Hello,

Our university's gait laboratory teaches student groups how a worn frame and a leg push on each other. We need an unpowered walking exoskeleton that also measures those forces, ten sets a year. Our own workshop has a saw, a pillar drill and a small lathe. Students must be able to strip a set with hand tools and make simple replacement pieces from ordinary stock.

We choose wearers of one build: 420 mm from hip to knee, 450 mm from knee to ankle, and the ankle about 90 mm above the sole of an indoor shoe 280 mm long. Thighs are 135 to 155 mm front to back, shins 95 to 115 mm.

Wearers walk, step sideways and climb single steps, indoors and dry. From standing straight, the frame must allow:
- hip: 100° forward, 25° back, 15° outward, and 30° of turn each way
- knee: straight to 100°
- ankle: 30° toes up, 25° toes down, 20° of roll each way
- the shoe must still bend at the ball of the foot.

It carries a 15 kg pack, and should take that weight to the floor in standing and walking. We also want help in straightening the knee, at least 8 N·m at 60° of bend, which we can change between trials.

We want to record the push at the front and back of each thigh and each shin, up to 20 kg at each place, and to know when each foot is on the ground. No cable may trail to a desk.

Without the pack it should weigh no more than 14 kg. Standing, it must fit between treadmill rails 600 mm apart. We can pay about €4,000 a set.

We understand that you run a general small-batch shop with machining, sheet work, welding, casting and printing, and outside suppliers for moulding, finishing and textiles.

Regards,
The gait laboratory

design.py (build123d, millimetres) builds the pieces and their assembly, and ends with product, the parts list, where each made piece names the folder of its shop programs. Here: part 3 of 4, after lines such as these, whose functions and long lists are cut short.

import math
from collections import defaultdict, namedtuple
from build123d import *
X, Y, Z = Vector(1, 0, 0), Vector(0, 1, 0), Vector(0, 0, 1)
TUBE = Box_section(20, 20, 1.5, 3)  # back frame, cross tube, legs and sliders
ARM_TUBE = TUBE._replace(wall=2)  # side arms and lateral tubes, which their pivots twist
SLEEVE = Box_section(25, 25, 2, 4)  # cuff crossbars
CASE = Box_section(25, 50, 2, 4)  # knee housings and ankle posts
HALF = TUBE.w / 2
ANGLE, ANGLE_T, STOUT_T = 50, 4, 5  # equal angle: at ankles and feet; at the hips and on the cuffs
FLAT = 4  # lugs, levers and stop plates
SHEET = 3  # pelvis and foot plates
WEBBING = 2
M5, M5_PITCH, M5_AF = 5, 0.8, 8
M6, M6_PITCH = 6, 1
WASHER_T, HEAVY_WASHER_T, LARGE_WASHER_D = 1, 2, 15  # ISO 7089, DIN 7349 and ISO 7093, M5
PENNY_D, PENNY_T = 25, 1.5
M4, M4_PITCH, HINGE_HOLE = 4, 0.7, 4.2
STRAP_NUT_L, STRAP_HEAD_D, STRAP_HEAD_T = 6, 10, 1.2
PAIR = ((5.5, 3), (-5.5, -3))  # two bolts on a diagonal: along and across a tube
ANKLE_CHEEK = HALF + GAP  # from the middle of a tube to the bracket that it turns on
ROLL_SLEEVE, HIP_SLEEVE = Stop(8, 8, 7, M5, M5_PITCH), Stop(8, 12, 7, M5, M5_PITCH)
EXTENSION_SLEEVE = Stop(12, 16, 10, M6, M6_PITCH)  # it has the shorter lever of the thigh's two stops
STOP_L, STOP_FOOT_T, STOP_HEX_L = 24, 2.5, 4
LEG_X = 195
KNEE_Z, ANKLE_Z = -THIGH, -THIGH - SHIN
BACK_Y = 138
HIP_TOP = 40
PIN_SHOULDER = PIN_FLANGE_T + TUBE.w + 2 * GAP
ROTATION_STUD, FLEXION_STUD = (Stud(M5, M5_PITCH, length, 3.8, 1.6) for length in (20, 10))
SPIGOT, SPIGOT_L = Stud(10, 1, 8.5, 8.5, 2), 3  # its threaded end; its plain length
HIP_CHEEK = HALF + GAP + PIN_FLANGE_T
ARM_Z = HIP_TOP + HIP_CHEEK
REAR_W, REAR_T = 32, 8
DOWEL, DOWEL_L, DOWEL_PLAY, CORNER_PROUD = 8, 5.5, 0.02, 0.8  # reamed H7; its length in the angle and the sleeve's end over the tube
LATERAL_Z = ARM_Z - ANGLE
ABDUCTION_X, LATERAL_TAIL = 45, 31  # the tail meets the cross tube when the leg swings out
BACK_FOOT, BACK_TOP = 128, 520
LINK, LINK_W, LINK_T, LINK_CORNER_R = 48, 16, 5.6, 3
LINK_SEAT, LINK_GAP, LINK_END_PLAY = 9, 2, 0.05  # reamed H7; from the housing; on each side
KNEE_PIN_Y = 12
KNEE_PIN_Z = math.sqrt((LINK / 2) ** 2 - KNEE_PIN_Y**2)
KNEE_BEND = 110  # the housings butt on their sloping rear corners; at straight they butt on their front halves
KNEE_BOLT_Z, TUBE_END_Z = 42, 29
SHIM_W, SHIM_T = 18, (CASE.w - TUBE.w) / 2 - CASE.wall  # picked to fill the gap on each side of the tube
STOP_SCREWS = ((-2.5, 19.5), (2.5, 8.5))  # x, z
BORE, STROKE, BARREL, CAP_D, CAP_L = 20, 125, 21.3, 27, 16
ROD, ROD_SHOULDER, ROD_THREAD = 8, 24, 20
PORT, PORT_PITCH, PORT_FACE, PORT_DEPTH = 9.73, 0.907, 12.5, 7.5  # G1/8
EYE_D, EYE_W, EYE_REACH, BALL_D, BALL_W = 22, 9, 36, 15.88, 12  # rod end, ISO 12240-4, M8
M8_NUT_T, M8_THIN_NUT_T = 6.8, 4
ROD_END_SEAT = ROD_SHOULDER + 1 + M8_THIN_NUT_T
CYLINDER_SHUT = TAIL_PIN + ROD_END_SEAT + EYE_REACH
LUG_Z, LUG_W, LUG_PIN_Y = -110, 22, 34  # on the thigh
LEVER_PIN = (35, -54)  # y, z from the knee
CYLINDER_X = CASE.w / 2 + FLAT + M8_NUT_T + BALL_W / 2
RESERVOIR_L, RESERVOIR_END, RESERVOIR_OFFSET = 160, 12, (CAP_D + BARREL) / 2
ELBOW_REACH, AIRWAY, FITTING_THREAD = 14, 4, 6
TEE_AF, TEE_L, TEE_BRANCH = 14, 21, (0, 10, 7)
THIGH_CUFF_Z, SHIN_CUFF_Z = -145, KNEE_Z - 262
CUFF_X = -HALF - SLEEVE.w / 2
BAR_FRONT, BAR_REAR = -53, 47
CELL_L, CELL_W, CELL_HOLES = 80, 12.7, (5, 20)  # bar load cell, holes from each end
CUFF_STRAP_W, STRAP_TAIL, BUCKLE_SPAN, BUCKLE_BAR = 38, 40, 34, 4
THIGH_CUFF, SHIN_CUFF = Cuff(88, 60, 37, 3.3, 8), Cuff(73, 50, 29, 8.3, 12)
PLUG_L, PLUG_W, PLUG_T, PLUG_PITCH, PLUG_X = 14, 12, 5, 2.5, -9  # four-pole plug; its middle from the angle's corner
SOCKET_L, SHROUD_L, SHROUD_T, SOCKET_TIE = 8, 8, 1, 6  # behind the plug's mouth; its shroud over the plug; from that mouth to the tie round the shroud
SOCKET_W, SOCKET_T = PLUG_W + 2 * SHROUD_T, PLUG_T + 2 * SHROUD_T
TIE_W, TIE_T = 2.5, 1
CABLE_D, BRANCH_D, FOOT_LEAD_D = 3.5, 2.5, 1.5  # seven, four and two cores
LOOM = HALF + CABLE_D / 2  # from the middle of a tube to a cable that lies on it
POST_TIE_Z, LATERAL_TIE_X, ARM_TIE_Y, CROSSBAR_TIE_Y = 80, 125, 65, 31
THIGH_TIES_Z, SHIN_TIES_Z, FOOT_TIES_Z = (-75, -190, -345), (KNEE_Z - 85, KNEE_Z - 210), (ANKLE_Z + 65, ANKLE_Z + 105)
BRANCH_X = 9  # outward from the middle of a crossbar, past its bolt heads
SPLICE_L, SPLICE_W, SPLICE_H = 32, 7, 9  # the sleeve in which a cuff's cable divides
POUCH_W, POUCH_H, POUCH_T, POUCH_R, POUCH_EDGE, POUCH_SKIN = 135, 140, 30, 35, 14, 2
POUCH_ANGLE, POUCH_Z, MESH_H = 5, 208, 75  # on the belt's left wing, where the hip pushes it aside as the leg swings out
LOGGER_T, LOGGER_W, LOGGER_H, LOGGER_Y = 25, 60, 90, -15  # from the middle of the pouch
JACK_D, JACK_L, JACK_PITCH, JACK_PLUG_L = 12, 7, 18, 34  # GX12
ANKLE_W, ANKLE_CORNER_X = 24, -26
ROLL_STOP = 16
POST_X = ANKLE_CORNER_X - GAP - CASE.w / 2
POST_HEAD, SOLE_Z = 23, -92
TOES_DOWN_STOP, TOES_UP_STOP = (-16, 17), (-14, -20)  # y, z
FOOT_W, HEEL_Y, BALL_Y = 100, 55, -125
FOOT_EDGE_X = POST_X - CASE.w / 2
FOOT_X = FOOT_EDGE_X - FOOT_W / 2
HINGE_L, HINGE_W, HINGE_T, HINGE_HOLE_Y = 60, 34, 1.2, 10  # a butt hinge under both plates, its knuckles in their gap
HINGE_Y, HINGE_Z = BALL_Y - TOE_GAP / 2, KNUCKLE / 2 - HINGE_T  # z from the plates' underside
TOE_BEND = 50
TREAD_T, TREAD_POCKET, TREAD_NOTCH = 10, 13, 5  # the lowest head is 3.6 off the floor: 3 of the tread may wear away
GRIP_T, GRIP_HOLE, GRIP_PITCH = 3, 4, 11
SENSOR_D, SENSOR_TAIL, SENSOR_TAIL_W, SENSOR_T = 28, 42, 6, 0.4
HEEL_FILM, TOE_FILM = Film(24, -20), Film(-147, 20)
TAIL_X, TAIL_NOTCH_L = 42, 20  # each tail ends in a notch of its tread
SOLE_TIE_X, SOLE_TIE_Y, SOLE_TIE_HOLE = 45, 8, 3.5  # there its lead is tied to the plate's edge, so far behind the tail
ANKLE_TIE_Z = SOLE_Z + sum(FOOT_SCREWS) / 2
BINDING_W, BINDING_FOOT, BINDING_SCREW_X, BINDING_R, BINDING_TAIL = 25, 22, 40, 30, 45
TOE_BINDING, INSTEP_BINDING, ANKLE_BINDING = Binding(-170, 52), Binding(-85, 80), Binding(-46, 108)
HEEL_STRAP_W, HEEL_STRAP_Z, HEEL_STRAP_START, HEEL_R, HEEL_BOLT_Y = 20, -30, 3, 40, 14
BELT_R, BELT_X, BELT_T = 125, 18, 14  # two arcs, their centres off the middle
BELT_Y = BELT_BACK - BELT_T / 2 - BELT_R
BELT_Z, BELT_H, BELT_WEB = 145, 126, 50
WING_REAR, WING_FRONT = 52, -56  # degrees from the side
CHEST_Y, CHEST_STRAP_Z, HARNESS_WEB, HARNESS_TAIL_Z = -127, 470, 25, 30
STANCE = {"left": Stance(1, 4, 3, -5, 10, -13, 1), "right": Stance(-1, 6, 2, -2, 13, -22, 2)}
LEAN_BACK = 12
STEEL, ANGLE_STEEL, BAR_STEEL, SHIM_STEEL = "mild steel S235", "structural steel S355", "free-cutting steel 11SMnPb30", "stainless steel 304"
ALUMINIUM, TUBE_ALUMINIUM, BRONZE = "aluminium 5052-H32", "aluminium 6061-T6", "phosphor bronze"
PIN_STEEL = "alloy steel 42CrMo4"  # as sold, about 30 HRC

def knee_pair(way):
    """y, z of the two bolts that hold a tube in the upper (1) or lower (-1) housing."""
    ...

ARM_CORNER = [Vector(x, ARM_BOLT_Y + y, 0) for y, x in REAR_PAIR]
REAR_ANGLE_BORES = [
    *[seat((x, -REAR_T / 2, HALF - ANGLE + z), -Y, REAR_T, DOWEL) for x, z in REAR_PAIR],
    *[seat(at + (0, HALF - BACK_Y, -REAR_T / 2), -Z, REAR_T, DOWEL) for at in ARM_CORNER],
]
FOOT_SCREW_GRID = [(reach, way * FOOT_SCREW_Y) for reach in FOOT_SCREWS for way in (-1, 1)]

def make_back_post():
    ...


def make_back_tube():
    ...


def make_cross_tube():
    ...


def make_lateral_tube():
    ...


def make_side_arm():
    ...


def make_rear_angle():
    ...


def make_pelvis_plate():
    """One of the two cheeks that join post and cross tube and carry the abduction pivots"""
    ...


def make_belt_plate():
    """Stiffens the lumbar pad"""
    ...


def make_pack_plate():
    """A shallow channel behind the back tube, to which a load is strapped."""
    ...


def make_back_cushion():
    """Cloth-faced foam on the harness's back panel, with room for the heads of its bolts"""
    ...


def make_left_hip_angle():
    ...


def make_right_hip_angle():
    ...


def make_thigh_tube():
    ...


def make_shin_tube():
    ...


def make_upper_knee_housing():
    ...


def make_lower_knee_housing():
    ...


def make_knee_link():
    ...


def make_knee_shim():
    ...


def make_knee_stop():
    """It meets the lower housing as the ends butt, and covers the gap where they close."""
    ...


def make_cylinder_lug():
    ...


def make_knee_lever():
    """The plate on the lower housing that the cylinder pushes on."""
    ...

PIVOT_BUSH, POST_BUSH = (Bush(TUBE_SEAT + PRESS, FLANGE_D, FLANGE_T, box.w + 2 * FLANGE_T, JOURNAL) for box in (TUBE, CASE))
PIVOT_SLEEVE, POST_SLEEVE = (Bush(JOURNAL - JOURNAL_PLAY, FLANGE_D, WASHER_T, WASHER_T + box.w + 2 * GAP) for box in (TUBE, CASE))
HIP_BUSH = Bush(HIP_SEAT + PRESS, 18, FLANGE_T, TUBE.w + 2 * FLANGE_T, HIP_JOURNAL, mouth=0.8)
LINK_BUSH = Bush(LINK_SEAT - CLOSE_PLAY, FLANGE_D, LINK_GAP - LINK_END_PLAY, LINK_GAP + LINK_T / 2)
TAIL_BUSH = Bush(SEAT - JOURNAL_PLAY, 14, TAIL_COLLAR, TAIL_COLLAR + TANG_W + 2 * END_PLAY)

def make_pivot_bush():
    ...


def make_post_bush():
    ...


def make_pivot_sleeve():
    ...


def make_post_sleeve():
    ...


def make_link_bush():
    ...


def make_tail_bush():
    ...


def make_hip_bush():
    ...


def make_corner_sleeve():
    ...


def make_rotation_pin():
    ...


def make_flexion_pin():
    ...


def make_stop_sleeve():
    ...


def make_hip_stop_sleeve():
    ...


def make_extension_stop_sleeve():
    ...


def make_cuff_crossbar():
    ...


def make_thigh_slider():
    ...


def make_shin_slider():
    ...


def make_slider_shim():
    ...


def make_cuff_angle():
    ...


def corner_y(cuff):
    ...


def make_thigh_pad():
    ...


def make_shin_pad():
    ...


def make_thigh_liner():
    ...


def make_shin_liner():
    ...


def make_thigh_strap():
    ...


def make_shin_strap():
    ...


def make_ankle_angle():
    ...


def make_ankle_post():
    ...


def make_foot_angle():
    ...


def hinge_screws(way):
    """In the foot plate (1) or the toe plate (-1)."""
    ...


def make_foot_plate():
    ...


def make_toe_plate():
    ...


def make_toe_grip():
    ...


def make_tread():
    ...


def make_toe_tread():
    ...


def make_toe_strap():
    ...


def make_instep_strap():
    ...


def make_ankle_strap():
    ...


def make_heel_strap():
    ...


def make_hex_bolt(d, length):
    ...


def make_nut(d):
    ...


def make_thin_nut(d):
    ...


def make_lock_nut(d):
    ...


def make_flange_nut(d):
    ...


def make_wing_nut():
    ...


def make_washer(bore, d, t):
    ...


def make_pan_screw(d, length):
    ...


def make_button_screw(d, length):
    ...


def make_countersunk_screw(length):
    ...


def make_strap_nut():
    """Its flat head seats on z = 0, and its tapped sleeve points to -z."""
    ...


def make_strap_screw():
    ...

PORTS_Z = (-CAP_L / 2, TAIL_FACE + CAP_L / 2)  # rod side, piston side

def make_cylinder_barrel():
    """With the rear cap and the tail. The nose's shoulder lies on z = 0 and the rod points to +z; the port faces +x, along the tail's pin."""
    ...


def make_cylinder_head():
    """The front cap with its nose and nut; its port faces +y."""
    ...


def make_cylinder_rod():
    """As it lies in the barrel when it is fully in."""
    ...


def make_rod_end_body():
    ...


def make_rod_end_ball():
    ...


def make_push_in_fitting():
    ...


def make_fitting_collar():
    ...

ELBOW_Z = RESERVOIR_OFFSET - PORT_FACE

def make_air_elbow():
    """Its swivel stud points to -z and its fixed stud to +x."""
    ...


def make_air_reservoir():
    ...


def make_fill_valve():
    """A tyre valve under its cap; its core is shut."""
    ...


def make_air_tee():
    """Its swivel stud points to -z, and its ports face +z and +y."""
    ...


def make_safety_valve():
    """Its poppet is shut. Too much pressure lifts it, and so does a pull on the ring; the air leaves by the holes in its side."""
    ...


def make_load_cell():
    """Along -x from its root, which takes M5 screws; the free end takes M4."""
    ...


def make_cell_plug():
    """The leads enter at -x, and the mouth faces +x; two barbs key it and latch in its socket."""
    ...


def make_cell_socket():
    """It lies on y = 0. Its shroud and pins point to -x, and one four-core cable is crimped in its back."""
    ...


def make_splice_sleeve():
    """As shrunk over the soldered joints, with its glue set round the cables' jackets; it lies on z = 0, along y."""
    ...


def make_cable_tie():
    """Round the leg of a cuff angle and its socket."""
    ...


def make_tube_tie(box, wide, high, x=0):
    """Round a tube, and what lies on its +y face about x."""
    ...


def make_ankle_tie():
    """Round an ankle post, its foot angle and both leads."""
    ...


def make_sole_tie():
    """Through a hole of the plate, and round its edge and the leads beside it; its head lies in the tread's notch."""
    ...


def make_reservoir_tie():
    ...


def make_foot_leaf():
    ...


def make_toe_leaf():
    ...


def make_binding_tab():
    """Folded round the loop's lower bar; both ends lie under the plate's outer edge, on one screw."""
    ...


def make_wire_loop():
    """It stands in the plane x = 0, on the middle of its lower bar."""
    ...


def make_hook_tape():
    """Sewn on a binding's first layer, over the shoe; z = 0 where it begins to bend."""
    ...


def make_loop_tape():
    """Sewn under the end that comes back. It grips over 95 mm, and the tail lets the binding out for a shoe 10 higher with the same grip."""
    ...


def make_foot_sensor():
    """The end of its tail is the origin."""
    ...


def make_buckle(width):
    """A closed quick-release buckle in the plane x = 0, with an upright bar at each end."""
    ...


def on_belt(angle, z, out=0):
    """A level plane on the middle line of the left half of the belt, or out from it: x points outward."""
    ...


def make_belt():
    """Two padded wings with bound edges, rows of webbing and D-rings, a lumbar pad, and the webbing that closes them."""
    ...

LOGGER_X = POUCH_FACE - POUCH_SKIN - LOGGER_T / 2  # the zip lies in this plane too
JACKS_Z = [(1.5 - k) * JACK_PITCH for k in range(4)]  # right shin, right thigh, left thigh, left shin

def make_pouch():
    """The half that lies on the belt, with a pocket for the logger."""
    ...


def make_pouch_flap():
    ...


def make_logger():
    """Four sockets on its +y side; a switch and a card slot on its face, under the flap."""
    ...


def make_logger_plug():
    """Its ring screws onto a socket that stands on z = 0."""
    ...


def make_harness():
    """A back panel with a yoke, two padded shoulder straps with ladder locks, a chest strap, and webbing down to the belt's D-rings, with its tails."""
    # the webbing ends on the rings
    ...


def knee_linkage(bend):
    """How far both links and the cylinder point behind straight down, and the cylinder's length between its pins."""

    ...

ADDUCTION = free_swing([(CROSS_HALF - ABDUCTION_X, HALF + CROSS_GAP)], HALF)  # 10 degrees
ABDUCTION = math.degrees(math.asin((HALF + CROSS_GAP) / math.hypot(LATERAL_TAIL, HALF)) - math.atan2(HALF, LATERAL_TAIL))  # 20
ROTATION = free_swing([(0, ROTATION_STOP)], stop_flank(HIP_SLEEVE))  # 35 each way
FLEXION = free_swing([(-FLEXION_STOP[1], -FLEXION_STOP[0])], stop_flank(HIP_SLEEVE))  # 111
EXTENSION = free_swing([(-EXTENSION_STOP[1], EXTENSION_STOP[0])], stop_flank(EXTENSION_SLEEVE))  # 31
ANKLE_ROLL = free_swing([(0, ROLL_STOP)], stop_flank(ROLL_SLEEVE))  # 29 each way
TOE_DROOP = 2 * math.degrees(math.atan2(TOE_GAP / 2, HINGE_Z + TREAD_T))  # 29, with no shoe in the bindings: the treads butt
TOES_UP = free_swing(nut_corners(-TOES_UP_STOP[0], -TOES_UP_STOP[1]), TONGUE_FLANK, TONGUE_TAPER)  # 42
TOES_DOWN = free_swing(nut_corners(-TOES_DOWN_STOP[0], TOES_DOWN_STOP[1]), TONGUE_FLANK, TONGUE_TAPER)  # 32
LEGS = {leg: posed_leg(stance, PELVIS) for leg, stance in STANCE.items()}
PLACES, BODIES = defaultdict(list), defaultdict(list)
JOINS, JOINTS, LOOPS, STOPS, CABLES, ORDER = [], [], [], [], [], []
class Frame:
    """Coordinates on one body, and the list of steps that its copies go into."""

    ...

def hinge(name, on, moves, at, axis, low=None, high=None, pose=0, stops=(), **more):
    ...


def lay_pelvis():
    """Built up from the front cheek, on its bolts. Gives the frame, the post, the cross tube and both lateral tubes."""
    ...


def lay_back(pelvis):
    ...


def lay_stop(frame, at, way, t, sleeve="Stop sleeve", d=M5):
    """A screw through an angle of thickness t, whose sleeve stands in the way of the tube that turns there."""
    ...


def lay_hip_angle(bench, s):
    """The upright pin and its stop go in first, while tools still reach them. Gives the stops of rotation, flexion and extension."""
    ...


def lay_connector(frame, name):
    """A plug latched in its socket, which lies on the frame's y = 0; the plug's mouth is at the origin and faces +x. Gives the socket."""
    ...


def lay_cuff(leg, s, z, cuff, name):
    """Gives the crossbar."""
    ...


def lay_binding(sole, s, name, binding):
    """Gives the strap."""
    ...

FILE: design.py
def lay_foot(foot, toe, ankle, s):
    """Gives the nuts that stop the toes going down and up, the ankle angle, the sleeve that stops its roll, and both treads."""
    under = SOLE_Z - SHEET
    sole, tip = (frame.moved(Pos(s * FOOT_X, 0, under)) for frame in (foot, toe))
    flat = lambda frame, piece, z, t, **step: frame.put(piece, (0, 0, z + t * (s < 0)), Z * s, X * s, **step)
    plate = flat(sole, "Foot plate", 0, SHEET)
    foot_angle = foot.put("Foot angle", (s * FOOT_EDGE_X, 0, SOLE_Z), Z, X * s, comes=Z)
    foot.bolts("Button screw M5x12", [(s * (FOOT_EDGE_X - x), y, SOLE_Z + ANGLE_T) for x, y in FOOT_SCREW_GRID], -Z, ANGLE_T + SHEET)
    post = foot.put("Ankle post", (s * POST_X, 0, 0), Z, X, comes=X * s)
    foot.press(post, (s * POST_X, 0, 0), X * s, "Post bush", POST_BUSH)
    foot.bolts("Bolt M5x35", [(s * (FOOT_EDGE_X - ANGLE_T), y, SOLE_Z + z) for z, y in FOOT_SCREW_GRID], X * s, ANGLE_T + CASE.w)
    stops = foot.bolts("Bolt with thread lock M5x30", [(s * FOOT_EDGE_X, y, z) for y, z in (TOES_DOWN_STOP, TOES_UP_STOP)], X * s, CASE.w, "Nut M5", Y)
    ankle.sleeve((s * POST_X, 0, 0), X * s, "Post sleeve", POST_SLEEVE)
    angle = ankle.put("Ankle angle", z=Z * s, x=X * s, comes=X * s, travel=20)
    ankle.bolts("Bolt M5x40", [(s * (ANKLE_CORNER_X - POST_SLEEVE.length), 0, 0)], X * s, POST_SLEEVE.length + ANGLE_T, "Lock nut M5")
    roll_stop = lay_stop(ankle, (s * ROLL_STOP, ANKLE_CHEEK + ANGLE_T, 0), -Y, ANGLE_T)
    sole.step([frame.copy(leaf, (0, HINGE_Y, HINGE_Z), x=X) for frame, leaf in ((sole, "Foot leaf"), (tip, "Toe leaf"))], -Z)
    toe_plate = flat(tip, "Toe plate", 0, SHEET, comes=Z)
    for frame, way in ((sole, 1), (tip, -1)):
        frame.bolts("Hinge screw with thread lock M4x8", [(x, y, SHEET) for x, y in hinge_screws(way)], -Z, SHEET + HINGE_T, "Nut M4")
    for frame, film, above in ((sole, HEEL_FILM, plate), (tip, TOE_FILM, toe_plate)):
        tail = (X * s).rotate(Axis.Z, s * film.slant)
        JOINS.append([frame.put("Foot sensor", (s * TAIL_X, film.y, -SENSOR_T / 2), Z, tail, comes=-Z), above, "glue"])
        frame.tie("Sole tie", (s * SOLE_TIE_X, film.y + SOLE_TIE_Y, 0), -Y * s, Z, above)
    foot.tie("Ankle tie", (s * (POST_X - ANGLE_T / 2), 0, ANKLE_TIE_Z), Z * s, Y, post, foot_angle)
    lay_binding(tip, s, "Toe", TOE_BINDING)
    lay_binding(sole, s, "Instep", INSTEP_BINDING)
    ankle_strap = lay_binding(sole, s, "Ankle", ANKLE_BINDING)
    treads = [flat(sole, "Tread", -TREAD_T, TREAD_T, comes=-Z), flat(tip, "Toe tread", -TREAD_T, TREAD_T, comes=-Z)]
    grip = flat(tip, "Toe grip", SHEET, GRIP_T, comes=-Y + Z * 0.1, travel=110)
    JOINS.extend([[treads[0], plate, "glue"], [treads[1], toe_plate, "glue"], [grip, toe_plate, "glue"]])
    heel = sole.put("Heel strap", (0, 0, HEEL_STRAP_Z - under), Z * s, X * s, in_place="threaded")
    on_strap = Vector(s * (FOOT_EDGE_X - WEBBING), HEEL_BOLT_Y, HEEL_STRAP_Z)
    foot.each("Washer M5", [on_strap], -X * s)
    foot.bolts("Bolt M5x35", [on_strap - X * s * WASHER_T], X * s, WASHER_T + WEBBING + CASE.w)
    JOINS.append([heel, ankle_strap, "sew"])
    return stops, angle, roll_stop, treads


def lay_knee(upper, lower, links, s):
    """The link screws go in from inside, while the housings are empty. Gives both housings."""
    wall, inside = CASE.w / 2, CASE.w / 2 - CASE.wall
    housings = [upper.put("Upper knee housing", x=X), lower.copy("Lower knee housing", x=X)]
    pins = {1: ((s, KNEE_PIN_Y), (-s, -KNEE_PIN_Y)), -1: ((s, -KNEE_PIN_Y), (-s, KNEE_PIN_Y))}
    stack = [(frame, way, Vector(0, y, level * KNEE_PIN_Z), level) for frame, level in ((upper, 1), (lower, -1)) for way, y in pins[level]]
    for frame, way, at, level in stack:
        if frame is lower and way == s:
            lower.step([housings[1]], -Z)
        frame.put("Link screw M5x18", at + X * way * inside, -X * way, path=[frame.way(-X * way * 18.1), frame.way(Z * level * 45)])
        frame.each("Link bush", [at + X * way * wall], X * way, travel=20)
    for link, way in zip(links, (s, -s)):
        link.put("Knee link", (way * (wall + LINK_GAP), 0, 0), X * way, -Z, comes=X * way, travel=20)
    for frame, way, at, _ in stack:
        outside = at + X * way * (wall + 2 * LINK_BUSH.length)
        frame.each("Link bush", [outside], -X * way, X * way, 20)
        frame.each("Flange nut M5", [outside], X * way)
    for x, z in STOP_SCREWS:
        upper.put("Button screw M5x12", (x, CASE.wall - CASE.h / 2, z), Y, path=[upper.way(Y * 16), upper.way(Z * 60)])
    upper.put("Knee stop", (0, -CASE.h / 2, 0), -Y, X, comes=-Y)
    for x, z in STOP_SCREWS:  # one by one, as their flanges all but touch
        upper.put("Flange nut M5", (x, -CASE.h / 2 - FLAT, z), -Y, comes=-Y, travel=15)
    return housings


def lay_shims(knee, way):
    """Pushed in beside the tube until they are flush with the upper (1) or lower (-1) housing."""
    spots = [(side * (HALF + SHIM_T / 2) - way * SHIM_T / 2, 0, way * KNEE_BOLT_Z) for side in (-1, 1)]
    knee.each("Knee shim", spots, X * way, Z * way, 30, Y)


def lay_cylinder(barrel, rod, shin, s):
    """The piston side and its reservoir are pumped to 0.4 MPa with the knee straight; the rod side breathes through the fitting.

    The spring then gives the knee 4.4 N m straight, 6.2 at 20 degrees and 10 at 60. One leg props the walking pack up to 6 degrees of bend and
    the standing pack up to 10; beyond that the wearer's knee shares it, since at 20 degrees this bore would need 1.2 MPa, and it bears 1.0.
    A quick bend to 110 degrees raises the air to 0.87 MPa; however it was filled, the safety valve opens at 0.9. Its ring lets the air out
    before the wearer sits or unstraps, so that the shin can't kick. It is pumped up before each trial, standing, by the pump's gauge.
    """
    inward, top = -X * s, PORTS_Z[1] + ELBOW_REACH
    tank = barrel.moved(Pos(inward * RESERVOIR_OFFSET)).group(f"{barrel.body} reservoir")
    reservoir = tank.put("Air reservoir", (0, 0, top), x=X)
    tank.put("Air elbow", -inward * ELBOW_Z + Z * PORTS_Z[1], inward, Z, comes=-Z)
    tee = tank.moved(Pos(0, 0, top + RESERVOIR_L) * Rot(0, 0, 180))
    tee.put("Air tee", x=X, comes=Z)
    tee.put("Fill valve", TEE_BRANCH, Y, X, comes=Y)
    tee.put("Safety valve", (0, 0, TEE_L), x=X, comes=Z)
    barrel = barrel.group(f"{barrel.body} and rod")
    rod = rod.into(barrel.steps)
    tube, *_ = barrel.step([barrel.copy("Cylinder barrel", x=inward), barrel.copy("Cylinder head", x=X), rod.copy("Cylinder rod", x=X)])
    barrel.step([barrel.copy(piece, (0, PORT_FACE, PORTS_Z[0]), Y, X) for piece in ("Push-in fitting", "Fitting collar")], Y, 15)
    barrel.step([f"@{barrel.body} reservoir"], inward)
    barrel.tie("Reservoir tie", inward * RESERVOIR_OFFSET / 2 - Z * (CAP_L + TIE_W), Z, Y, reservoir, tube)
    rod.each("Thin nut M8", [(0, 0, ROD_END_SEAT - M8_THIN_NUT_T)], Z, travel=25, x=Y)
    ball = shin.copy("Rod end ball", (s * CYLINDER_X, LEVER_PIN[0], KNEE_Z + LEVER_PIN[1]), X)
    rod.step([rod.copy("Rod end", (0, 0, ROD_END_SEAT + EYE_REACH), Z, X), ball], Z, 25)
    return f"@{barrel.body} and rod"


def lay_pouch(pelvis):
    """Gives the frame of the logger's sockets."""
    pouch = pelvis.moved(Pos(BELT_X, BELT_Y, POUCH_Z) * Rot(0, 0, POUCH_ANGLE))
    pouch.put("Pouch", x=X, comes=X)
    bench = pouch.moved(Pos(LOGGER_X, LOGGER_Y, 0)).group("logger")
    bench.put("Logger", x=X)
    bench.each("Logger plug", [(0, LOGGER_W / 2, z) for z in JACKS_Z], Y, x=X)
    pouch.step(["@logger"], X, 40)
    pouch.put("Pouch flap", x=X, comes=X)
    return bench


def cuff_socket(cuff, z, way=1):
    """Where the cable enters the socket on the rear (1) or front (-1) arm."""
    return Vector(CUFF_X - HALF + PLUG_X + PLUG_L / 2 + SOCKET_L, way * (corner_y(cuff) + SOCKET_T / 2), z)


def splice_end(z, way=1):
    """The middle of the rear (1) or front (-1) end of the splice on a crossbar."""
    return Vector(CUFF_X + BRANCH_X, CROSSBAR_TIE_Y + way * SPLICE_L / 2, z + (SLEEVE.h + SPLICE_H) / 2)


def lay_branches(leg, s, z, cuff, crossbar):
    """A cuff's cable divides in a splice that is tied on the crossbar. A branch runs to each socket, with slack for the angle on either face of its slider."""
    splice = leg.put("Splice sleeve", (s * (CUFF_X + BRANCH_X), CROSSBAR_TIE_Y, z + SLEEVE.h / 2), x=X, comes=Z, travel=10)
    leg.tie("Crossbar tie", (s * CUFF_X, CROSSBAR_TIE_Y, z), Y * s, Z, crossbar, splice)
    for way in (1, -1):
        start, socket = splice_end(z, way) - (BRANCH_D / 2, 0, BRANCH_D), cuff_socket(cuff, z, way)
        on_bar = [(Vector(start.X, BAR_FRONT, start.Z), -Y)] if way < 0 else []
        through = leg.route(s, (start, Y * way), *on_bar, (socket + (22, -way * 14, 12), (0, way, -0.3)), (socket, -X))
        CABLES.append({"d": BRANCH_D, "finish": "black rubber", "through": through})


def lay_foot_leads(limbs, s, shin_tube):
    """Each film's lead is tied to its plate and to the ankle post, crosses the ankle in a bight, is tied to the shin, and ends there in the foot's plug."""
    shin, ankle, foot = (limbs[body] for body in ("shin", "ankle", "foot"))
    sole, tip = (limbs[body].moved(Pos(s * FOOT_X, 0, SOLE_Z - SHEET)) for body in ("foot", "toe"))
    r, (lead_z, socket_z) = FOOT_LEAD_D / 2, FOOT_TIES_Z
    edge, outside = FOOT_W / 2 + r, POST_X + CASE.w / 2 + FOOT_LEAD_D
    mouth = Vector(0, HALF + SOCKET_T / 2, socket_z + SOCKET_TIE)

    def from_tail(frame, film):
        return frame.route(s, ((TAIL_X, film.y, -r), X), ((edge - 1, film.y + 2, -r), (1, 1, 0)), ((edge, film.y + SOLE_TIE_Y, r), (-0.1, 1, 0.2)))

    heel = [*from_tail(sole, HEEL_FILM), *foot.route(s, ((POST_X - 7, 42, SOLE_Z + 7), (0.4, 0, 1)))]
    # the toe's lead bows out past the hinge, and runs along the plate's edge behind the tabs of the bindings
    toes = [
        *from_tail(tip, TOE_FILM),
        *sole.route(s, ((edge + 5, HINGE_Y + 2, HINGE_Z), Y), *[((edge, y, SHEET / 2), Y) for y in (HINGE_Y + 20, ANKLE_BINDING.y + BINDING_W / 2)]),
        *foot.route(s, ((POST_X, -23, SOLE_Z - 2), (1, 0.4, 0)), ((outside, -12, SOLE_Z), (0.1, 1, 0.5)), ((outside, 20, SOLE_Z + 14), (0, 1, 0.4))),
        *foot.route(s, ((outside - 6, CASE.h / 2 + FOOT_LEAD_D, SOLE_Z + 19), (-1, 0, 0.7))),
    ]
    for u, lead in ((-r, heel), (r, toes)):
        over_ankle = [
            *foot.route(s, ((POST_X - ANGLE_T / 2 + u, CASE.h / 2 + r, ANKLE_TIE_Z), Z)),
            *ankle.route(s, ((u - 25, 62, 0), (0.3, 0, 1))),
            *shin.route(s, ((u, HALF + r, lead_z), Z), (mouth + (math.copysign(PLUG_PITCH, u), 0, -PLUG_L), Z)),
        ]
        CABLES.append({"d": FOOT_LEAD_D, "finish": "light grey plastic", "through": lead + over_ankle})
    socket = lay_connector(shin.moved(Plane((0, HALF, mouth.Z), x_dir=Z, z_dir=-X).location), "Foot")
    shin.tie("Foot lead tie", (0, 0, lead_z), Z * s, Y, shin_tube)
    shin.tie("Foot socket tie", (0, 0, socket_z), Z * s, Y, shin_tube, socket)
    splice = splice_end(SHIN_CUFF_Z) + (BRANCH_D / 2, 0, -BRANCH_D)
    through = shin.route(s, (mouth + Z * SOCKET_L, Z), (splice + (18, -4, -4), (0, 1, 0.6)), (splice + (9, 9, 0), -X), (splice, -Y))
    CABLES.append({"d": BRANCH_D, "finish": "black rubber", "through": through})


def trunk_route(logger, pelvis, limbs, s, lane):
    """From the logger round the belt, down the back post, out along the lateral tube, forward on the side arm, and in a loop behind the hip to the thigh.

    The thigh's cable (lane -1) lies beside the shin's (1). A bight behind the pelvis lets the leg swing in, and the loop lets it swing up to its stop.
    """
    arm, hip, thigh = (limbs[body] for body in ("arm", "hip", "thigh"))
    u, rear = lane * CABLE_D / 2, BACK_Y + LOOM
    on_post = s * (CABLE_D + u)
    jack = -on_post * JACK_PITCH / CABLE_D
    past_wing = on_belt(WING_REAR + 3, POUCH_Z - 20 + jack / 2, BELT_T + 8)
    return [
        *logger.route(1, ((0, LOGGER_W / 2 + JACK_PLUG_L, jack), Y), ((0, POUCH_W / 2 - LOGGER_Y, jack), Y)),
        *pelvis.route(1, (past_wing.origin, past_wing.y_dir - Z * 0.5), ((45, rear, BACK_FOOT + 12 + jack / 4), (-1, 0, -0.7)), ((on_post, rear, POST_TIE_Z), -Z)),
        *pelvis.route(s, ((ABDUCTION_X - 15 + u, rear + 14, LATERAL_Z + 22 + u), (1, 0, -0.7))),
        *arm.route(s, ((LATERAL_TIE_X - LEG_X, rear, LATERAL_Z + u), X), ((-28 - u, rear - 1, ARM_Z - 24), (0.5, -0.5, 1)), ((-LOOM, BACK_Y - 30, ARM_Z + u), -Y)),
        *arm.route(s, ((-LOOM, ARM_TIE_Y, ARM_Z + u), -Y), ((-LOOM, 42 - u, ARM_Z - 22), -Z)),
        *hip.route(s, ((u, 86, -25), -Z)),
        *thigh.route(s, ((u, 28, THIGH_TIES_Z[0] + 20), (0, -1, -0.4)), *[((u, LOOM, z), -Z) for z in THIGH_TIES_Z[:2]]),
    ]


def lay_loom(logger, pelvis, leg, tubes):
    """A cable to the splice on each cuff, and from the shin's on to the foot."""
    s, limbs = STANCE[leg].side, {body: Frame(f"{leg} {body}", place, ORDER) for body, place in LEGS[leg].items()}
    arm, thigh, shin = (limbs[body] for body in ("arm", "thigh", "shin"))
    u = CABLE_D / 2
    upper, lower = (splice_end(z) + Z * u for z in (THIGH_CUFF_Z, SHIN_CUFF_Z))
    # the thigh's cable hangs in a bight, and reaches the cuff in either pair of holes
    to_thigh = thigh.route(s, ((-14, 38, THIGH_TIES_Z[1] - 30), Y), (upper + (5, 13, -13), Z), (upper, -Y))
    # the shin's cable crosses the knee inside the housings, behind the tubes, where bending slackens it
    to_shin = [
        *thigh.route(s, ((u, LOOM, THIGH_TIES_Z[2]), -Z), ((u, LOOM, KNEE_Z + TUBE_END_Z), -Z), ((u, 4, KNEE_Z), -Z)),
        *shin.route(s, *[((u, LOOM, z), -Z) for z in (KNEE_Z - TUBE_END_Z, *SHIN_TIES_Z)], (lower + (20, -2, 14), Y), (lower + (10, 13, 7), (-1, 0, -0.7)), (lower, -Y)),
    ]
    for lane, rest in ((-1, to_thigh), (1, to_shin)):
        CABLES.append({"d": CABLE_D, "finish": "black rubber", "through": trunk_route(logger, pelvis, limbs, s, lane) + rest})
    lay_foot_leads(limbs, s, tubes.shin)
    arm.tie("Loom tie", (s * (LATERAL_TIE_X - LEG_X), BACK_Y, LATERAL_Z), X, Y, tubes.lateral)
    arm.tie("Loom tie", (0, ARM_TIE_Y, ARM_Z), Y * s, -X * s, tubes.side_arm)
    for frame, tube, heights in ((thigh, tubes.thigh, THIGH_TIES_Z), (shin, tubes.shin, SHIN_TIES_Z)):
        for z in heights:
            frame.tie("Loom tie", (0, 0, z), Z * s, Y, tube)


Tubes = namedtuple("Tubes", "lateral side_arm thigh shin")


def lay_leg(leg, pelvis, cross, lateral):
    """Gives its tubes."""
    stance = STANCE[leg]
    s = stance.side
    arm, hip, thigh, shin, ankle, foot, toe, outer, inner, barrel, rod = (Frame(f"{leg} {body}", place, ORDER) for body, place in LEGS[leg].items())
    out = X * s

    # side arm and hip angle
    rear = arm.moved(Pos(0, BACK_Y - HALF, ARM_Z - HALF))
    rear.put("Rear angle", x=X, comes=-Y)
    grip = REAR_T + ARM_TUBE.w + CORNER_PROUD
    rear.bolts("Corner screw M6x40", [hole.at - Y * REAR_T for hole in REAR_ANGLE_BORES[:2]], Y, grip, "Flange nut M6")
    bench = arm.moved(Pos(0, 0, ARM_Z)).group(f"{leg} side arm")
    side_arm = bench.put("Side arm", x=X)
    bench.press(side_arm, (0, 0, 0), Z, "Hip bush", HIP_BUSH)
    bench.corner_sleeves(side_arm, ARM_CORNER, -Z)
    arm.step([f"@{leg} side arm"], Z)
    rear.bolts("Corner screw M6x40", [hole.at - Z * REAR_T for hole in REAR_ANGLE_BORES[2:]], Z, grip, "Flange nut M6")
    rotation_stop, flexion_stop, extension_stop = lay_hip_angle(hip.group(f"{leg} hip angle"), s)
    hip.step([f"@{leg} hip angle"], -Z, 50)
    hip.locked((0, 0, HIP_TOP + PIN_SHOULDER), Z)

    # knee, thigh and shin
    bench = thigh.group(f"{leg} knee").steps
    at_knee = Pos(0, 0, KNEE_Z)
    upper, lower = lay_knee(thigh.moved(at_knee).into(bench), shin.moved(at_knee).into(bench), (outer.into(bench), inner.into(bench)), s)
    thigh_tube = thigh.into(bench).put("Thigh tube", x=X, comes=Z)
    lay_shims(thigh.into(bench).moved(at_knee), 1)
    thigh.into(bench).bolts("Bolt M5x40", [(-s * CASE.w / 2, y, KNEE_Z + z) for y, z in knee_pair(1)], out, CASE.w)
    shin_tube = shin.into(bench).put("Shin tube", (0, 0, KNEE_Z), Z, X, comes=-Z)
    lever = shin.into(bench).moved(at_knee)
    lay_shims(lever, -1)
    lever.put("Knee lever", (s * (CASE.w / 2 + FLAT / 2) - FLAT / 2, 0, 0), X, Y, comes=out)
    lever.bolts("Bolt M5x40", [(-s * CASE.w / 2, y, z) for y, z in knee_pair(-1)], out, CASE.w + FLAT)
    lever.bolts("Bolt M8x45", [(s * CASE.w / 2, *LEVER_PIN)], out, FLAT, "Nut M8")
    lug = thigh.into(bench).moved(Pos(0, 0, LUG_Z))
    lug.put("Cylinder lug", (s * (HALF + FLAT / 2) - FLAT / 2, 0, 0), X, Y, comes=out)
    lug.each("Washer M5", [(-s * HALF, y, z) for z, y in PAIR], -out)
    lug.bolts("Bolt M5x35", [(-s * (HALF + WASHER_T), y, z) for z, y in PAIR], out, WASHER_T + TUBE.w + FLAT)
    thigh.into(bench).press(thigh_tube, (0, 0, 0), out, "Hip bush", HIP_BUSH)
    shin.into(bench).press(shin_tube, (0, 0, ANKLE_Z), Y)
    ankle.into(bench).sleeve((0, 0, 0), Y)
    hip.step([f"@{leg} knee"], out, 40)
    hip.locked(out * (PIN_SHOULDER - HIP_CHEEK), out)

    # foot
    bench = foot.group(f"{leg} foot").steps
    (down_stop, up_stop), ankle_angle, roll_stop, treads = lay_foot(foot.into(bench), toe.into(bench), ankle.into(bench), s)
    shin.step([f"@{leg} foot"], -Z, 60)
    ankle.bolts("Bolt M5x40", [(0, ANKLE_CHEEK + ANGLE_T, 0)], -Y, ANGLE_T + PIVOT_SLEEVE.length, "Lock nut M5")

    # cuffs and cylinder
    for frame, z, cuff, name in ((thigh, THIGH_CUFF_Z, THIGH_CUFF, "Thigh"), (shin, SHIN_CUFF_Z, SHIN_CUFF, "Shin")):
        lay_branches(frame, s, z, cuff, lay_cuff(frame, s, z, cuff, name))
    pin = lambda x: (s * x, LUG_PIN_Y, LUG_Z)
    thigh.each("Bolt M5x40", [pin(HALF)], -out)
    thigh.each("Tail bush", [pin(HALF + FLAT)], out, travel=40)
    thigh.step([lay_cylinder(barrel, rod, shin, s)], out, 45)
    thigh.locked(pin(HALF + FLAT + TAIL_BUSH.length), out, "Washer M5")
    eye = (s * CYLINDER_X, LEVER_PIN[0], KNEE_Z + LEVER_PIN[1])
    shin.each("Lock nut M8", [Vector(eye) + out * BALL_W / 2], out, travel=25)

    # The knee's bend of 0 to 110 degrees is the sum of "knee" (the outer link on the thigh) and "lower knee pivot" (the shin on that link).
    straight, now, bent = (knee_linkage(bend) for bend in (0, stance.knee, KNEE_BEND))
    aside = {f"{other} hip abduction": 10 for other in STANCE if other != leg}  # one leg swings in only where the other has made room
    hinge(f"{leg} hip abduction", pelvis, arm, (s * ABDUCTION_X, BACK_Y, LATERAL_Z), -Y * s, -ADDUCTION, ABDUCTION, stance.abduction, [[cross, lateral]] * 2, after=aside)
    hinge(f"{leg} hip rotation", arm, hip, (0, 0, HIP_TOP), Z * s, -ROTATION, ROTATION, stance.rotation, [[side_arm, rotation_stop]] * 2)
    hinge(f"{leg} hip flexion", hip, thigh, (0, 0, 0), -X, -EXTENSION, FLEXION, stance.flexion, [[extension_stop, thigh_tube], [flexion_stop, thigh_tube]])
    link_x = s * (CASE.w / 2 + LINK_GAP + LINK_T / 2)
    hinge(f"{leg} knee", thigh, outer, (link_x, KNEE_PIN_Y, KNEE_Z + KNEE_PIN_Z), X, straight.outer, bent.outer, now.outer, [[upper, lower]] * 2)
    hinge(f"{leg} lower knee pivot", outer, shin, (link_x, 0, -LINK), X)
    hinge(f"{leg} inner link", thigh, inner, (-link_x, -KNEE_PIN_Y, KNEE_Z + KNEE_PIN_Z), X)
    LOOPS.append({"between": [inner.body, shin.body], "at": inner.at((-link_x, 0, -LINK)), "axis": inner.way(X)})
    hinge(f"{leg} cylinder swing", thigh, barrel, pin(CYLINDER_X), X)
    out_now = now.length - CYLINDER_SHUT  # the range is the cylinder's whole stroke, of which the knee uses 11 to 103
    JOINTS.append({"name": f"{leg} cylinder stroke", "type": "slide", "on": barrel.body, "moves": rod.body, "at": barrel.at((0, 0, 0)), "axis": barrel.way(Z), "range": [-out_now, STROKE - out_now]})
    LOOPS.append({"between": [rod.body, shin.body], "at": shin.at(eye), "axis": shin.way(X), "type": "ball"})
    # with the toes fully up, the upper stop's nut meets the shin at 22 degrees of inward roll
    hinge(f"{leg} ankle roll", shin, ankle, (0, 0, ANKLE_Z), -Y * s, -ANKLE_ROLL, ANKLE_ROLL, stance.roll, [[shin_tube, roll_stop]] * 2)
    hinge(f"{leg} ankle flexion", ankle, foot, (s * ANKLE_CORNER_X, 0, 0), -X, -TOES_DOWN, TOES_UP, stance.toes, [[ankle_angle, down_stop], [ankle_angle, up_stop]])
    # the toes bend as far as the shoe does
    hinge(f"{leg} toes", foot, toe, (s * FOOT_X, HINGE_Y, SOLE_Z - SHEET + HINGE_Z), -X, -TOE_DROOP, TOE_BEND, 0, [treads])
    return Tubes(lateral, side_arm, thigh_tube, shin_tube)


def lay_out():
    pelvis, post, cross, laterals = lay_pelvis()
    legs = {leg: lay_leg(leg, pelvis, cross, lateral) for leg, lateral in laterals.items()}
    lay_back(pelvis)
    logger = lay_pouch(pelvis)
    for leg, tubes in legs.items():
        lay_loom(logger, pelvis, leg, tubes)
    pelvis.tie("Post tie", (0, BACK_Y, POST_TIE_Z), Z, Y, post)


def copies(piece, shape):
    return [place * shape for place in PLACES[piece]]


if __name__ == "__main__":
    lay_out()
    assembly = Compound(children=[
        *copies("Pelvis plate", make_pelvis_plate()),  # Pelvis plate
        *copies("Cross tube", make_cross_tube()),  # Cross tube
        *copies("Back post", make_back_post()),  # Back post
        *copies("Back tube", make_back_tube()),  # Back tube
        *copies("Belt plate", make_belt_plate()),  # Belt plate
        *copies("Pack plate", make_pack_plate()),  # Pack plate
        *copies("Back cushion", make_back_cushion()),  # Back cushion
        *copies("Lateral tube", make_lateral_tube()),  # Lateral tube
        *copies("Rear angle", make_rear_angle()),  # Rear angle
        *copies("Side arm", make_side_arm()),  # Side arm
        *copies("Left hip angle", make_left_hip_angle()),  # Left hip angle
        *copies("Right hip angle", make_right_hip_angle()),  # Right hip angle
        *copies("Thigh tube", make_thigh_tube()),  # Thigh tube
        *copies("Upper knee housing", make_upper_knee_housing()),  # Upper knee housing
        *copies("Lower knee housing", make_lower_knee_housing()),  # Lower knee housing
        *copies("Knee link", make_knee_link()),  # Knee link
        *copies("Knee shim", make_knee_shim()),  # Knee shim
        *copies("Knee stop", make_knee_stop()),  # Knee stop
        *copies("Cylinder lug", make_cylinder_lug()),  # Cylinder lug
        *copies("Knee lever", make_knee_lever()),  # Knee lever
        *copies("Shin tube", make_shin_tube()),  # Shin tube
        *copies("Pivot bush", make_pivot_bush()),  # Pivot bush
        *copies("Hip bush", make_hip_bush()),  # Hip bush
        *copies("Post bush", make_post_bush()),  # Post bush
        *copies("Link bush", make_link_bush()),  # Link bush
        *copies("Tail bush", make_tail_bush()),  # Tail bush
        *copies("Pivot sleeve", make_pivot_sleeve()),  # Pivot sleeve
        *copies("Post sleeve", make_post_sleeve()),  # Post sleeve
        *copies("Stop sleeve", make_stop_sleeve()),  # Stop sleeve
        *copies("Hip stop sleeve", make_hip_stop_sleeve()),  # Hip stop sleeve
        *copies("Extension stop sleeve", make_extension_stop_sleeve()),  # Extension stop sleeve
        *copies("Corner sleeve", make_corner_sleeve()),  # Corner sleeve
        *copies("Rotation pin", make_rotation_pin()),  # Rotation pin
        *copies("Flexion pin", make_flexion_pin()),  # Flexion pin

        *copies("Cuff crossbar", make_cuff_crossbar()),  # Cuff crossbar
        *copies("Thigh slider", make_thigh_slider()),  # Thigh slider
        *copies("Shin slider", make_shin_slider()),  # Shin slider
        *copies("Slider shim", make_slider_shim()),  # Slider shim
        *copies("Cuff angle", make_cuff_angle()),  # Cuff angle
        *copies("Thigh pad", make_thigh_pad()),  # Thigh pad
        *copies("Shin pad", make_shin_pad()),  # Shin pad
        *copies("Thigh liner", make_thigh_liner()),  # Thigh liner
        *copies("Shin liner", make_shin_liner()),  # Shin liner
        *copies("Thigh strap", make_thigh_strap()),  # Thigh strap
        *copies("Shin strap", make_shin_strap()),  # Shin strap
        *copies("Ankle angle", make_ankle_angle()),  # Ankle angle
        *copies("Ankle post", make_ankle_post()),  # Ankle post
        *copies("Foot angle", make_foot_angle()),  # Foot angle
        *copies("Foot plate", make_foot_plate()),  # Foot plate
        *copies("Toe plate", make_toe_plate()),  # Toe plate
        *copies("Toe grip", make_toe_grip()),  # Toe grip
        *copies("Tread", make_tread()),  # Tread
        *copies("Toe tread", make_toe_tread()),  # Toe tread
        *copies("Toe strap", make_toe_strap()),  # Toe strap
        *copies("Instep strap", make_instep_strap()),  # Instep strap
        *copies("Ankle strap", make_ankle_strap()),  # Ankle strap
        *copies("Binding tab", make_binding_tab()),  # Binding tab
        *copies("Heel strap", make_heel_strap()),  # Heel strap
        *copies("Wire loop", make_wire_loop()),  # Wire loop
        *copies("Hook tape", make_hook_tape()),  # Hook tape
        *copies("Loop tape", make_loop_tape()),  # Loop tape
        *copies("Foot leaf", make_foot_leaf()),  # Foot leaf
        *copies("Toe leaf", make_toe_leaf()),  # Toe leaf
        *copies("Cylinder barrel", make_cylinder_barrel()),  # Cylinder barrel
        *copies("Cylinder head", make_cylinder_head()),  # Cylinder head
        *copies("Cylinder rod", make_cylinder_rod()),  # Cylinder rod
        *copies("Rod end", make_rod_end_body()),  # Rod end
        *copies("Rod end ball", make_rod_end_ball()),  # Rod end ball
        *copies("Push-in fitting", make_push_in_fitting()),  # Push-in fitting
        *copies("Fitting collar", make_fitting_collar()),  # Fitting collar
        *copies("Air elbow", make_air_elbow()),  # Air elbow
        *copies("Air reservoir", make_air_reservoir()),  # Air reservoir
        *copies("Air tee", make_air_tee()),  # Air tee
        *copies("Fill valve", make_fill_valve()),  # Fill valve
        *copies("Safety valve", make_safety_valve()),  # Safety valve
        *copies("Load cell", make_load_cell()),  # Load cell
        *copies("Cell plug", make_cell_plug()),  # Cell plug
        *copies("Cell socket", make_cell_socket()),  # Cell socket
        *copies("Foot plug", make_cell_plug()),  # Foot plug
        *copies("Foot socket", make_cell_socket()),  # Foot socket
        *copies("Splice sleeve", make_splice_sleeve()),  # Splice sleeve
        *copies("Foot sensor", make_foot_sensor()),  # Foot sensor
        *copies("Logger", make_logger()),  # Logger
        *copies("Logger plug", make_logger_plug()),  # Logger plug
        *copies("Pouch", make_pouch()),  # Pouch
        *copies("Pouch flap", make_pouch_flap()),  # Pouch flap
        *copies("Cable tie", make_cable_tie()),  # Cable tie
        *copies("Loom tie", make_tube_tie(TUBE, 2 * CABLE_D, CABLE_D)),  # Loom tie
        *copies("Post tie", make_tube_tie(TUBE, 4 * CABLE_D, CABLE_D)),  # Post tie
        *copies("Foot lead tie", make_tube_tie(TUBE, 2 * FOOT_LEAD_D, FOOT_LEAD_D)),  # Foot lead tie
        *copies("Foot socket tie", make_tube_tie(TUBE, SOCKET_W, SOCKET_T)),  # Foot socket tie
        *copies("Ankle tie", make_ankle_tie()),  # Ankle tie
        *copies("Sole tie", make_sole_tie()),  # Sole tie
        *copies("Crossbar tie", make_tube_tie(SLEEVE, SPLICE_W, SPLICE_H, -BRANCH_X)),  # Crossbar tie
        *copies("Reservoir tie", make_reservoir_tie()),  # Reservoir tie
        *copies("Cuff buckle", make_buckle(CUFF_STRAP_W)),  # Cuff buckle
        *copies("Belt", make_belt()),  # Belt
        *copies("Belt buckle", make_buckle(BELT_WEB)),  # Belt buckle
        *copies("Harness", make_harness()),  # Harness
        *copies("Chest buckle", make_buckle(HARNESS_WEB)),  # Chest buckle
        *copies("Bolt with thread lock M5x30", make_hex_bolt(5, 30)),  # Bolt with thread lock M5x30
        *copies("Bolt M5x35", make_hex_bolt(5, 35)),  # Bolt M5x35
        *copies("Bolt M5x40", make_hex_bolt(5, 40)),  # Bolt M5x40
        *copies("Bolt M5x45", make_hex_bolt(5, 45)),  # Bolt M5x45
        *copies("Bolt M5x50", make_hex_bolt(5, 50)),  # Bolt M5x50
        *copies("Bolt M5x65", make_hex_bolt(5, 65)),  # Bolt M5x65
        *copies("Bolt M8x45", make_hex_bolt(8, 45)),  # Bolt M8x45
        *copies("Pan screw with thread lock M5x16", make_pan_screw(5, 16)),  # Pan screw with thread lock M5x16
        *copies("Pan screw with thread lock M5x25", make_pan_screw(5, 25)),  # Pan screw with thread lock M5x25
        *copies("Pan screw with thread lock M6x25", make_pan_screw(6, 25)),  # Pan screw with thread lock M6x25
        *copies("Link screw M5x18", make_button_screw(5, 18)),  # Link screw M5x18
        *copies("Corner screw M6x40", make_button_screw(6, 40)),  # Corner screw M6x40
        *copies("Pad screw with nylon patch M4x16", make_countersunk_screw(16)),  # Pad screw with nylon patch M4x16
        *copies("Flange nut M5", make_flange_nut(5)),  # Flange nut M5
        *copies("Flange nut M6", make_flange_nut(6)),  # Flange nut M6
        *copies("Wing nut M5", make_wing_nut()),  # Wing nut M5
        *copies("Nut M5", make_nut(5)),  # Nut M5
        *copies("Nut M8", make_nut(8)),  # Nut M8
        *copies("Thin nut M8", make_thin_nut(8)),  # Thin nut M8
        *copies("Thin nut with thread lock M10x1", make_thin_nut(10)),  # Thin nut with thread lock M10x1
        *copies("Lock nut M5", make_lock_nut(5)),  # Lock nut M5
        *copies("Lock nut M8", make_lock_nut(8)),  # Lock nut M8
        *copies("Washer M5", make_washer(5.3, 10, WASHER_T)),  # Washer M5
        *copies("Large washer M5", make_washer(5.3, LARGE_WASHER_D, WASHER_T)),  # Large washer M5
        *copies("Heavy washer M5", make_washer(5.3, LARGE_WASHER_D, HEAVY_WASHER_T)),  # Heavy washer M5
        *copies("Penny washer M5", make_washer(5.3, PENNY_D, PENNY_T)),  # Penny washer M5
        *copies("Button screw M5x12", make_button_screw(5, 12)),  # Button screw M5x12
        *copies("Hinge screw with thread lock M4x8", make_button_screw(4, 8)),  # Hinge screw with thread lock M4x8
        *copies("Nut M4", make_nut(4)),  # Nut M4
        *copies("Strap nut", make_strap_nut()),  # Strap nut
        *copies("Strap screw", make_strap_screw()),  # Strap screw
    ])

    STANDARDS = {
        "Bolt": "ISO4017 {} 8.8", "Bolt with thread lock": "ISO4017 {} 8.8", "Pan screw with thread lock": "ISO7045 {} 8.8",
        "Button screw": "ISO7380 {} 10.9", "Hinge screw with thread lock": "ISO7380 {} 10.9",
        "Link screw": "ISO7380 {} 10.9", "Corner screw": "ISO7380 {} 10.9", "Pad screw with nylon patch": "ISO10642 {}",
        "Nut": "ISO4032 {}", "Thin nut": "ISO4035 {}", "Thin nut with thread lock": "ISO4035 {}", "Lock nut": "ISO7040 {}", "Wing nut": "DIN315 {}", "Washer": "ISO7089 {}",
    }
    AS_ROLLED, BRIGHT, DARK, YELLOW_ZINC, BLUE, CLOTH = "#655f59 steel", "steel", "blackened steel", "#b8953c zinc steel", "#2446c8 plastic", "black fabric"
    CYLINDER = "round air cylinder 20 x 125, ISO 6432, screwed caps, 188 N at 6 bar, 10 bar at most"
    ROD_END = "spherical rod end SI8T/K, ISO 12240-4, tapped M8, 10 kN"
    FITTING = "one-touch air fitting PC4-G01, G1/8 to 4 mm tube, 10 bar"
    BELT, HARNESS = "padded load belt with quick-release buckle and zip pouch", "padded shoulder harness with chest buckle"
    CHAFE, TAPE = "orthotic chafe: steel loop for 25 mm webbing, on a tab with a rivet hole", "sew-on hook-and-loop tape, 25 wide"
    HINGE, CONNECTOR = "butt hinge 60 x 34 x 1.2, zinc steel, six holes 4.2", "keyed, latching four-pole crimp plug and socket, 2.5 mm pitch"
    STRAP_SCREW = "slotted sleeve nut 5 x 6 and its screw M4 x 6 with thread lock, flat heads 10 x 1.2, steel"

    def made(material, finish, *names, **more):
        return {name: {"folder": name.lower().replace(" ", "_"), "material": material, "finish": finish, **more} for name in names}

    def unit(name, material, finish, grams, *threads):
        return {"bought": name, "material": material, "finish": finish, "grams": grams, **({"threads": list(threads)} if threads else {})}

    def thread(male, d, pitch, start, end):
        return {"male": male, "d": d, "pitch": pitch, "from": start, "to": end}

    def stop_thread(size):
        return [thread(False, size.thread, size.pitch, [0, 0, 0], [0, 0, STOP_L])]

    def pin_threads(stud):
        ends = ((stud, PIN_SHOULDER, 1), (SPIGOT, -SPIGOT_L, -1))
        return [thread(True, end.d, end.pitch, [0, 0, z + way * end.relief_w], [0, 0, z + way * end.length]) for end, z, way in ends]

    def air_thread(male, at, way):
        """G1/8, from the face at which it seats."""
        return thread(male, PORT, PORT_PITCH, list(Vector(at)), list(Vector(at) + way * (FITTING_THREAD if male else PORT_DEPTH)))

    def ties(finish, *names, length=160):
        return {name: {**unit(f"cable tie 2.5 x {length}, nylon, 80 N", "pa66", finish, 0.45), "flexible": True} for name in names}

    def press_fit(d, z):
        return {"general": "ISO 2768-mK", "features": [{"at": [d / 2, 0, z], "size": [-0.007, 0.011]}]}

    def held_apart(datum, face, band):
        """Two parallel faces that set an end play, each by a point on it."""
        return {"general": "ISO 2768-mK", "datums": [datum], "features": [{"at": face, "place": band}]}

    def pose(seconds, **legs):
        move = {}
        for leg, (abduction, rotation, flexion, bend, roll, toes, ball) in legs.items():
            drawn = STANCE[leg]
            turns = {
                "hip abduction": abduction - drawn.abduction, "hip rotation": rotation - drawn.rotation, "hip flexion": flexion - LEAN_BACK - drawn.flexion,
                "knee": knee_linkage(bend).outer - knee_linkage(drawn.knee).outer, "ankle roll": roll - drawn.roll, "ankle flexion": toes - drawn.toes, "toes": ball,
            }
            move.update({f"{leg} {joint}": round(turn, 1) for joint, turn in turns.items()})
        return {"move": move, "seconds": seconds}

    SWING, HEEL_STRIKE, MID_STANCE, PUSH_OFF = (4, 2, 30, 60, -4, 10, 0), (4, 2, 28, 5, -4, 0, 0), (4, 2, 2, 8, -4, 6, 0), (4, 2, -15, 25, -4, 8, 32)
    STEP_UP, STEP_ASIDE = (8, 5, 85, 105, -4, 20, 0), (17, 22, 15, 20, -17, -10, 0)

    product = {
        "name": "Passive lower-limb walking exoskeleton",
        "yearly": 10,
        "pieces": {
            **made(STEEL, AS_ROLLED, "Back post", "Back tube", "Shin tube", "Thigh slider", "Shin slider"),
            **made(STEEL, BRIGHT, "Knee stop"),
            **made(ANGLE_STEEL, AS_ROLLED, "Lateral tube", "Side arm", "Rear angle", "Thigh tube", "Knee link"),
            **made(ANGLE_STEEL, BRIGHT, "Left hip angle", "Cuff angle", "Ankle angle", "Foot angle"),
            **made(ANGLE_STEEL, DARK, "Right hip angle", "Upper knee housing", "Lower knee housing"),
            **made(SHIM_STEEL, BRIGHT, "Knee shim", "Slider shim"),
            **made(ALUMINIUM, "aluminium", "Pelvis plate", "Belt plate", "Foot plate", "Toe plate"),
            **made(ALUMINIUM, "grey paint", "Pack plate"),
            **made(TUBE_ALUMINIUM, "aluminium", "Cross tube"),
            **made(STEEL, DARK, "Cylinder lug", "Knee lever", "Cuff crossbar", "Ankle post"),
            **made(BRONZE, "bronze", "Pivot bush", "Hip bush", "Post bush", "Link bush", "Tail bush"),
            **made(BAR_STEEL, BRIGHT, "Pivot sleeve", "Post sleeve", "Corner sleeve"),
            **made(BAR_STEEL, YELLOW_ZINC, "Stop sleeve", threads=stop_thread(ROLL_SLEEVE)),
            **made(BAR_STEEL, YELLOW_ZINC, "Hip stop sleeve", threads=stop_thread(HIP_SLEEVE)),
            **made(PIN_STEEL, YELLOW_ZINC, "Extension stop sleeve", threads=stop_thread(EXTENSION_SLEEVE)),
            **made(PIN_STEEL, BRIGHT, "Rotation pin", threads=pin_threads(ROTATION_STUD)),
            **made(PIN_STEEL, BRIGHT, "Flexion pin", threads=pin_threads(FLEXION_STUD)),
            **made("PETG", BLUE, "Thigh pad", "Shin pad"),
            **made("fabric", CLOTH, "Thigh strap", "Shin strap", "Toe strap", "Instep strap", "Ankle strap", "Heel strap"),
            **made("foam", "#3c3c40 foam", "Thigh liner", "Shin liner"),
            **made("foam", "black foam", "Back cushion"),
            **made("rubber", "black rubber", "Toe grip", "Tread", "Toe tread"),
            "Binding tab": unit(CHAFE, "fabric", CLOTH, 2),
            "Wire loop": unit(CHAFE, "mild steel", "nickel", 8.5),
            **{name: unit(TAPE, "fabric", CLOTH, 1.3) for name in ("Hook tape", "Loop tape")},
            "Foot leaf": unit(HINGE, "mild steel", "zinc steel", 15.2),
            "Toe leaf": unit(HINGE, "mild steel", "zinc steel", 10.9),
            "Cylinder barrel": unit(CYLINDER, "stainless steel 304 and aluminium", "aluminium", 120, air_thread(False, (PORT_FACE, 0, PORTS_Z[1]), -X)),
            "Cylinder head": unit(CYLINDER, "aluminium", "aluminium", 70, air_thread(False, (0, PORT_FACE, PORTS_Z[0]), -Y)),
            "Cylinder rod": unit(CYLINDER, "stainless steel", "chrome", 95, thread(True, ROD, 1.25, [0, 0, ROD_SHOULDER], [0, 0, ROD_SHOULDER + ROD_THREAD])),
            "Rod end": unit(ROD_END, "zinc steel", "zinc steel", 32.7, thread(False, ROD, 1.25, [0, 0, -EYE_REACH], [0, 0, 16 - EYE_REACH])),
            "Rod end ball": unit(ROD_END, "bearing steel", "chrome", 10.3),
            "Push-in fitting": unit(FITTING, "brass", "brass", 12, air_thread(True, (0, 0, 0), -Z)),
            "Fitting collar": unit(FITTING, "pom", BLUE, 0.3),
            "Air elbow": unit("swivel elbow G1/8 male to G1/8 male, with sealing rings, 16 bar", "brass", "nickel", 24, air_thread(True, (0, 0, 0), -Z), air_thread(True, (ELBOW_REACH, 0, ELBOW_Z), X)),
            "Air reservoir": unit(
                "air reservoir 21.3 x 160, 42 cm3, G1/8 at both ends, 16 bar", "stainless steel 304 and aluminium", "aluminium", 70, air_thread(False, (0, 0, 0), Z), air_thread(False, (0, 0, RESERVOIR_L), -Z),
            ),
            "Air tee": unit(
                "street tee G1/8, swivel male to two female, with sealing ring, 16 bar", "brass", "nickel", 26,
                air_thread(True, (0, 0, 0), -Z), air_thread(False, (0, 0, TEE_L), -Z), air_thread(False, TEE_BRANCH, -Y),
            ),
            "Safety valve": unit("pop safety valve G1/8 with pull ring and sealing ring, set to 9 bar", "brass", "nickel", 22, air_thread(True, (0, 0, 0), -Z)),
            "Fill valve": unit("Schrader tank valve G1/8 with sealing ring and cap, 14 bar", "brass", "nickel", 11, air_thread(True, (0, 0, 0), -Z)),
            "Load cell": unit(
                "bar load cell 80 x 12.7 x 12.7, 20 kg, 1 mV/V, 5 V, four leads", "aluminium", "aluminium", 29,
                *[thread(False, d, pitch, [x, -CELL_W / 2, 0], [x, CELL_W / 2, 0]) for a in CELL_HOLES for d, pitch, x in ((M5, M5_PITCH, -a), (4, 0.7, a - CELL_L))],
            ),
            **{name: unit(CONNECTOR, "PA6", "black plastic", 0.6) for name in ("Cell plug", "Foot plug")},
            **{name: unit(CONNECTOR, "PA6", "black plastic", 1.1) for name in ("Cell socket", "Foot socket")},
            "Splice sleeve": unit("adhesive-lined heat-shrink sleeve 12/4, 32 long, over soldered joints", "polyolefin", "black plastic", 2),
            "Foot sensor": unit("force-sensing resistor, round film 28 with tail, self-adhesive, 450 N, two leads", "PET", "black plastic", 0.6),
            "Logger": unit(
                "bridge data logger, 8 bridge inputs and 4 analogue inputs with 4.7 kilohm pull-downs on four GX12-7 sockets, 5 V 100 mA excitation, protected 3.7 V 2000 mAh cell with thermistor inside, switch, card slot",
                "ABS", "dark grey plastic", 160, *[thread(True, JACK_D, 1, [0, LOGGER_W / 2, z], [0, LOGGER_W / 2 + JACK_L, z]) for z in JACKS_Z],
            ),
            "Logger plug": unit("GX aviation plug GX12-7, 7 contacts, keyed, with cable clamp, 125 V, 3 A", "zinc", "nickel", 11.5, thread(False, JACK_D, 1, [0, 0, 1], [0, 0, JACK_L])),
            "Pouch": unit(BELT, "fabric", CLOTH, 65),
            "Pouch flap": unit(BELT, "fabric", CLOTH, 45),
            **ties("green plastic", "Cable tie", "Foot lead tie", "Foot socket tie"),
            **ties("black plastic", "Loom tie", "Post tie", "Crossbar tie", "Sole tie"),
            **ties("black plastic", "Ankle tie", length=200),
            **ties("white plastic", "Reservoir tie"),
            "Cuff buckle": unit("quick-release buckle 38 mm with adjusters, aluminium, black", "aluminium", "black paint", 24),
            "Belt": unit(BELT, "fabric", CLOTH, 480),
            "Belt buckle": unit(BELT, "aluminium", "black paint", 45),
            "Harness": unit(HARNESS, "fabric", CLOTH, 300),
            "Chest buckle": unit(HARNESS, "pom", "black plastic", 7),
            **{name: {"bought": standard.format(name.split()[-1])} for name in PLACES for kind, standard in STANDARDS.items() if name.startswith(f"{kind} M")},
            "Flange nut M5": unit("serrated flange nut M5, class 8, zinc plated, DIN 6923", "steel, class 8", "zinc steel", 2.1, thread(False, M5, M5_PITCH, [0, 0, 0], [0, 0, 5])),
            "Flange nut M6": unit("serrated flange nut M6, class 8, zinc plated, DIN 6923", "steel, class 8", "zinc steel", 3.8, thread(False, M6, M6_PITCH, [0, 0, 0], [0, 0, 6])),
            "Large washer M5": unit("large or penny washer ISO7093 M5, 15 x 1, zinc steel", "mild steel", "zinc steel", 1.21),
            "Heavy washer M5": unit("thick washer DIN 7349 M5, 5.3 x 15 x 2, zinc steel", "mild steel", "zinc steel", 2.43),
            "Penny washer M5": unit("large or penny washer M5, 25 x 1.5, zinc steel", "mild steel", "zinc steel", 5.5),
            "Strap nut": unit(STRAP_SCREW, "mild steel", "nickel", 1, thread(False, M4, M4_PITCH, [0, 0, -STRAP_NUT_L], [0, 0, 0])),
            "Strap screw": unit(STRAP_SCREW, "mild steel", "nickel", 1.3, thread(True, M4, M4_PITCH, [0, 0, -STRAP_NUT_L], [0, 0, 0])),
        },
        "bodies": BODIES,
        "joins": JOINS,
        "joints": JOINTS,
        "loops": LOOPS,
        "stops": STOPS,
        # Electrics. One rail: the logger's 5 V excitation, 100 mA at most, from its own cell and behind its own switch. Each load cell (1 kilohm, 5 mA,
        # 5 mV at full scale) has four leads, red and black for 5 V and return, white and green for the signal, which end in a keyed plug on its cuff angle.
        # Logger sockets 1 to 4 go to the right shin, right thigh, left thigh and left shin, each by a screened cable of seven cores: 5 V, return, a pair for
        # each cell, and on the shins the foot's signal. It divides in the splice on the crossbar into a four-core branch to each socket. The heel's and the
        # toe's film have two poles each in the foot's plug, and lie in parallel between 5 V and that signal, which so lasts from heel strike to toe-off.
        # The logger's 4.7 kilohm from that input to the return completes their divider, and holds the signal at 0 V while the foot is lifted or unplugged.
        # The rail carries 42 mA; there is no motor, brake or stop button.
        "cables": CABLES,
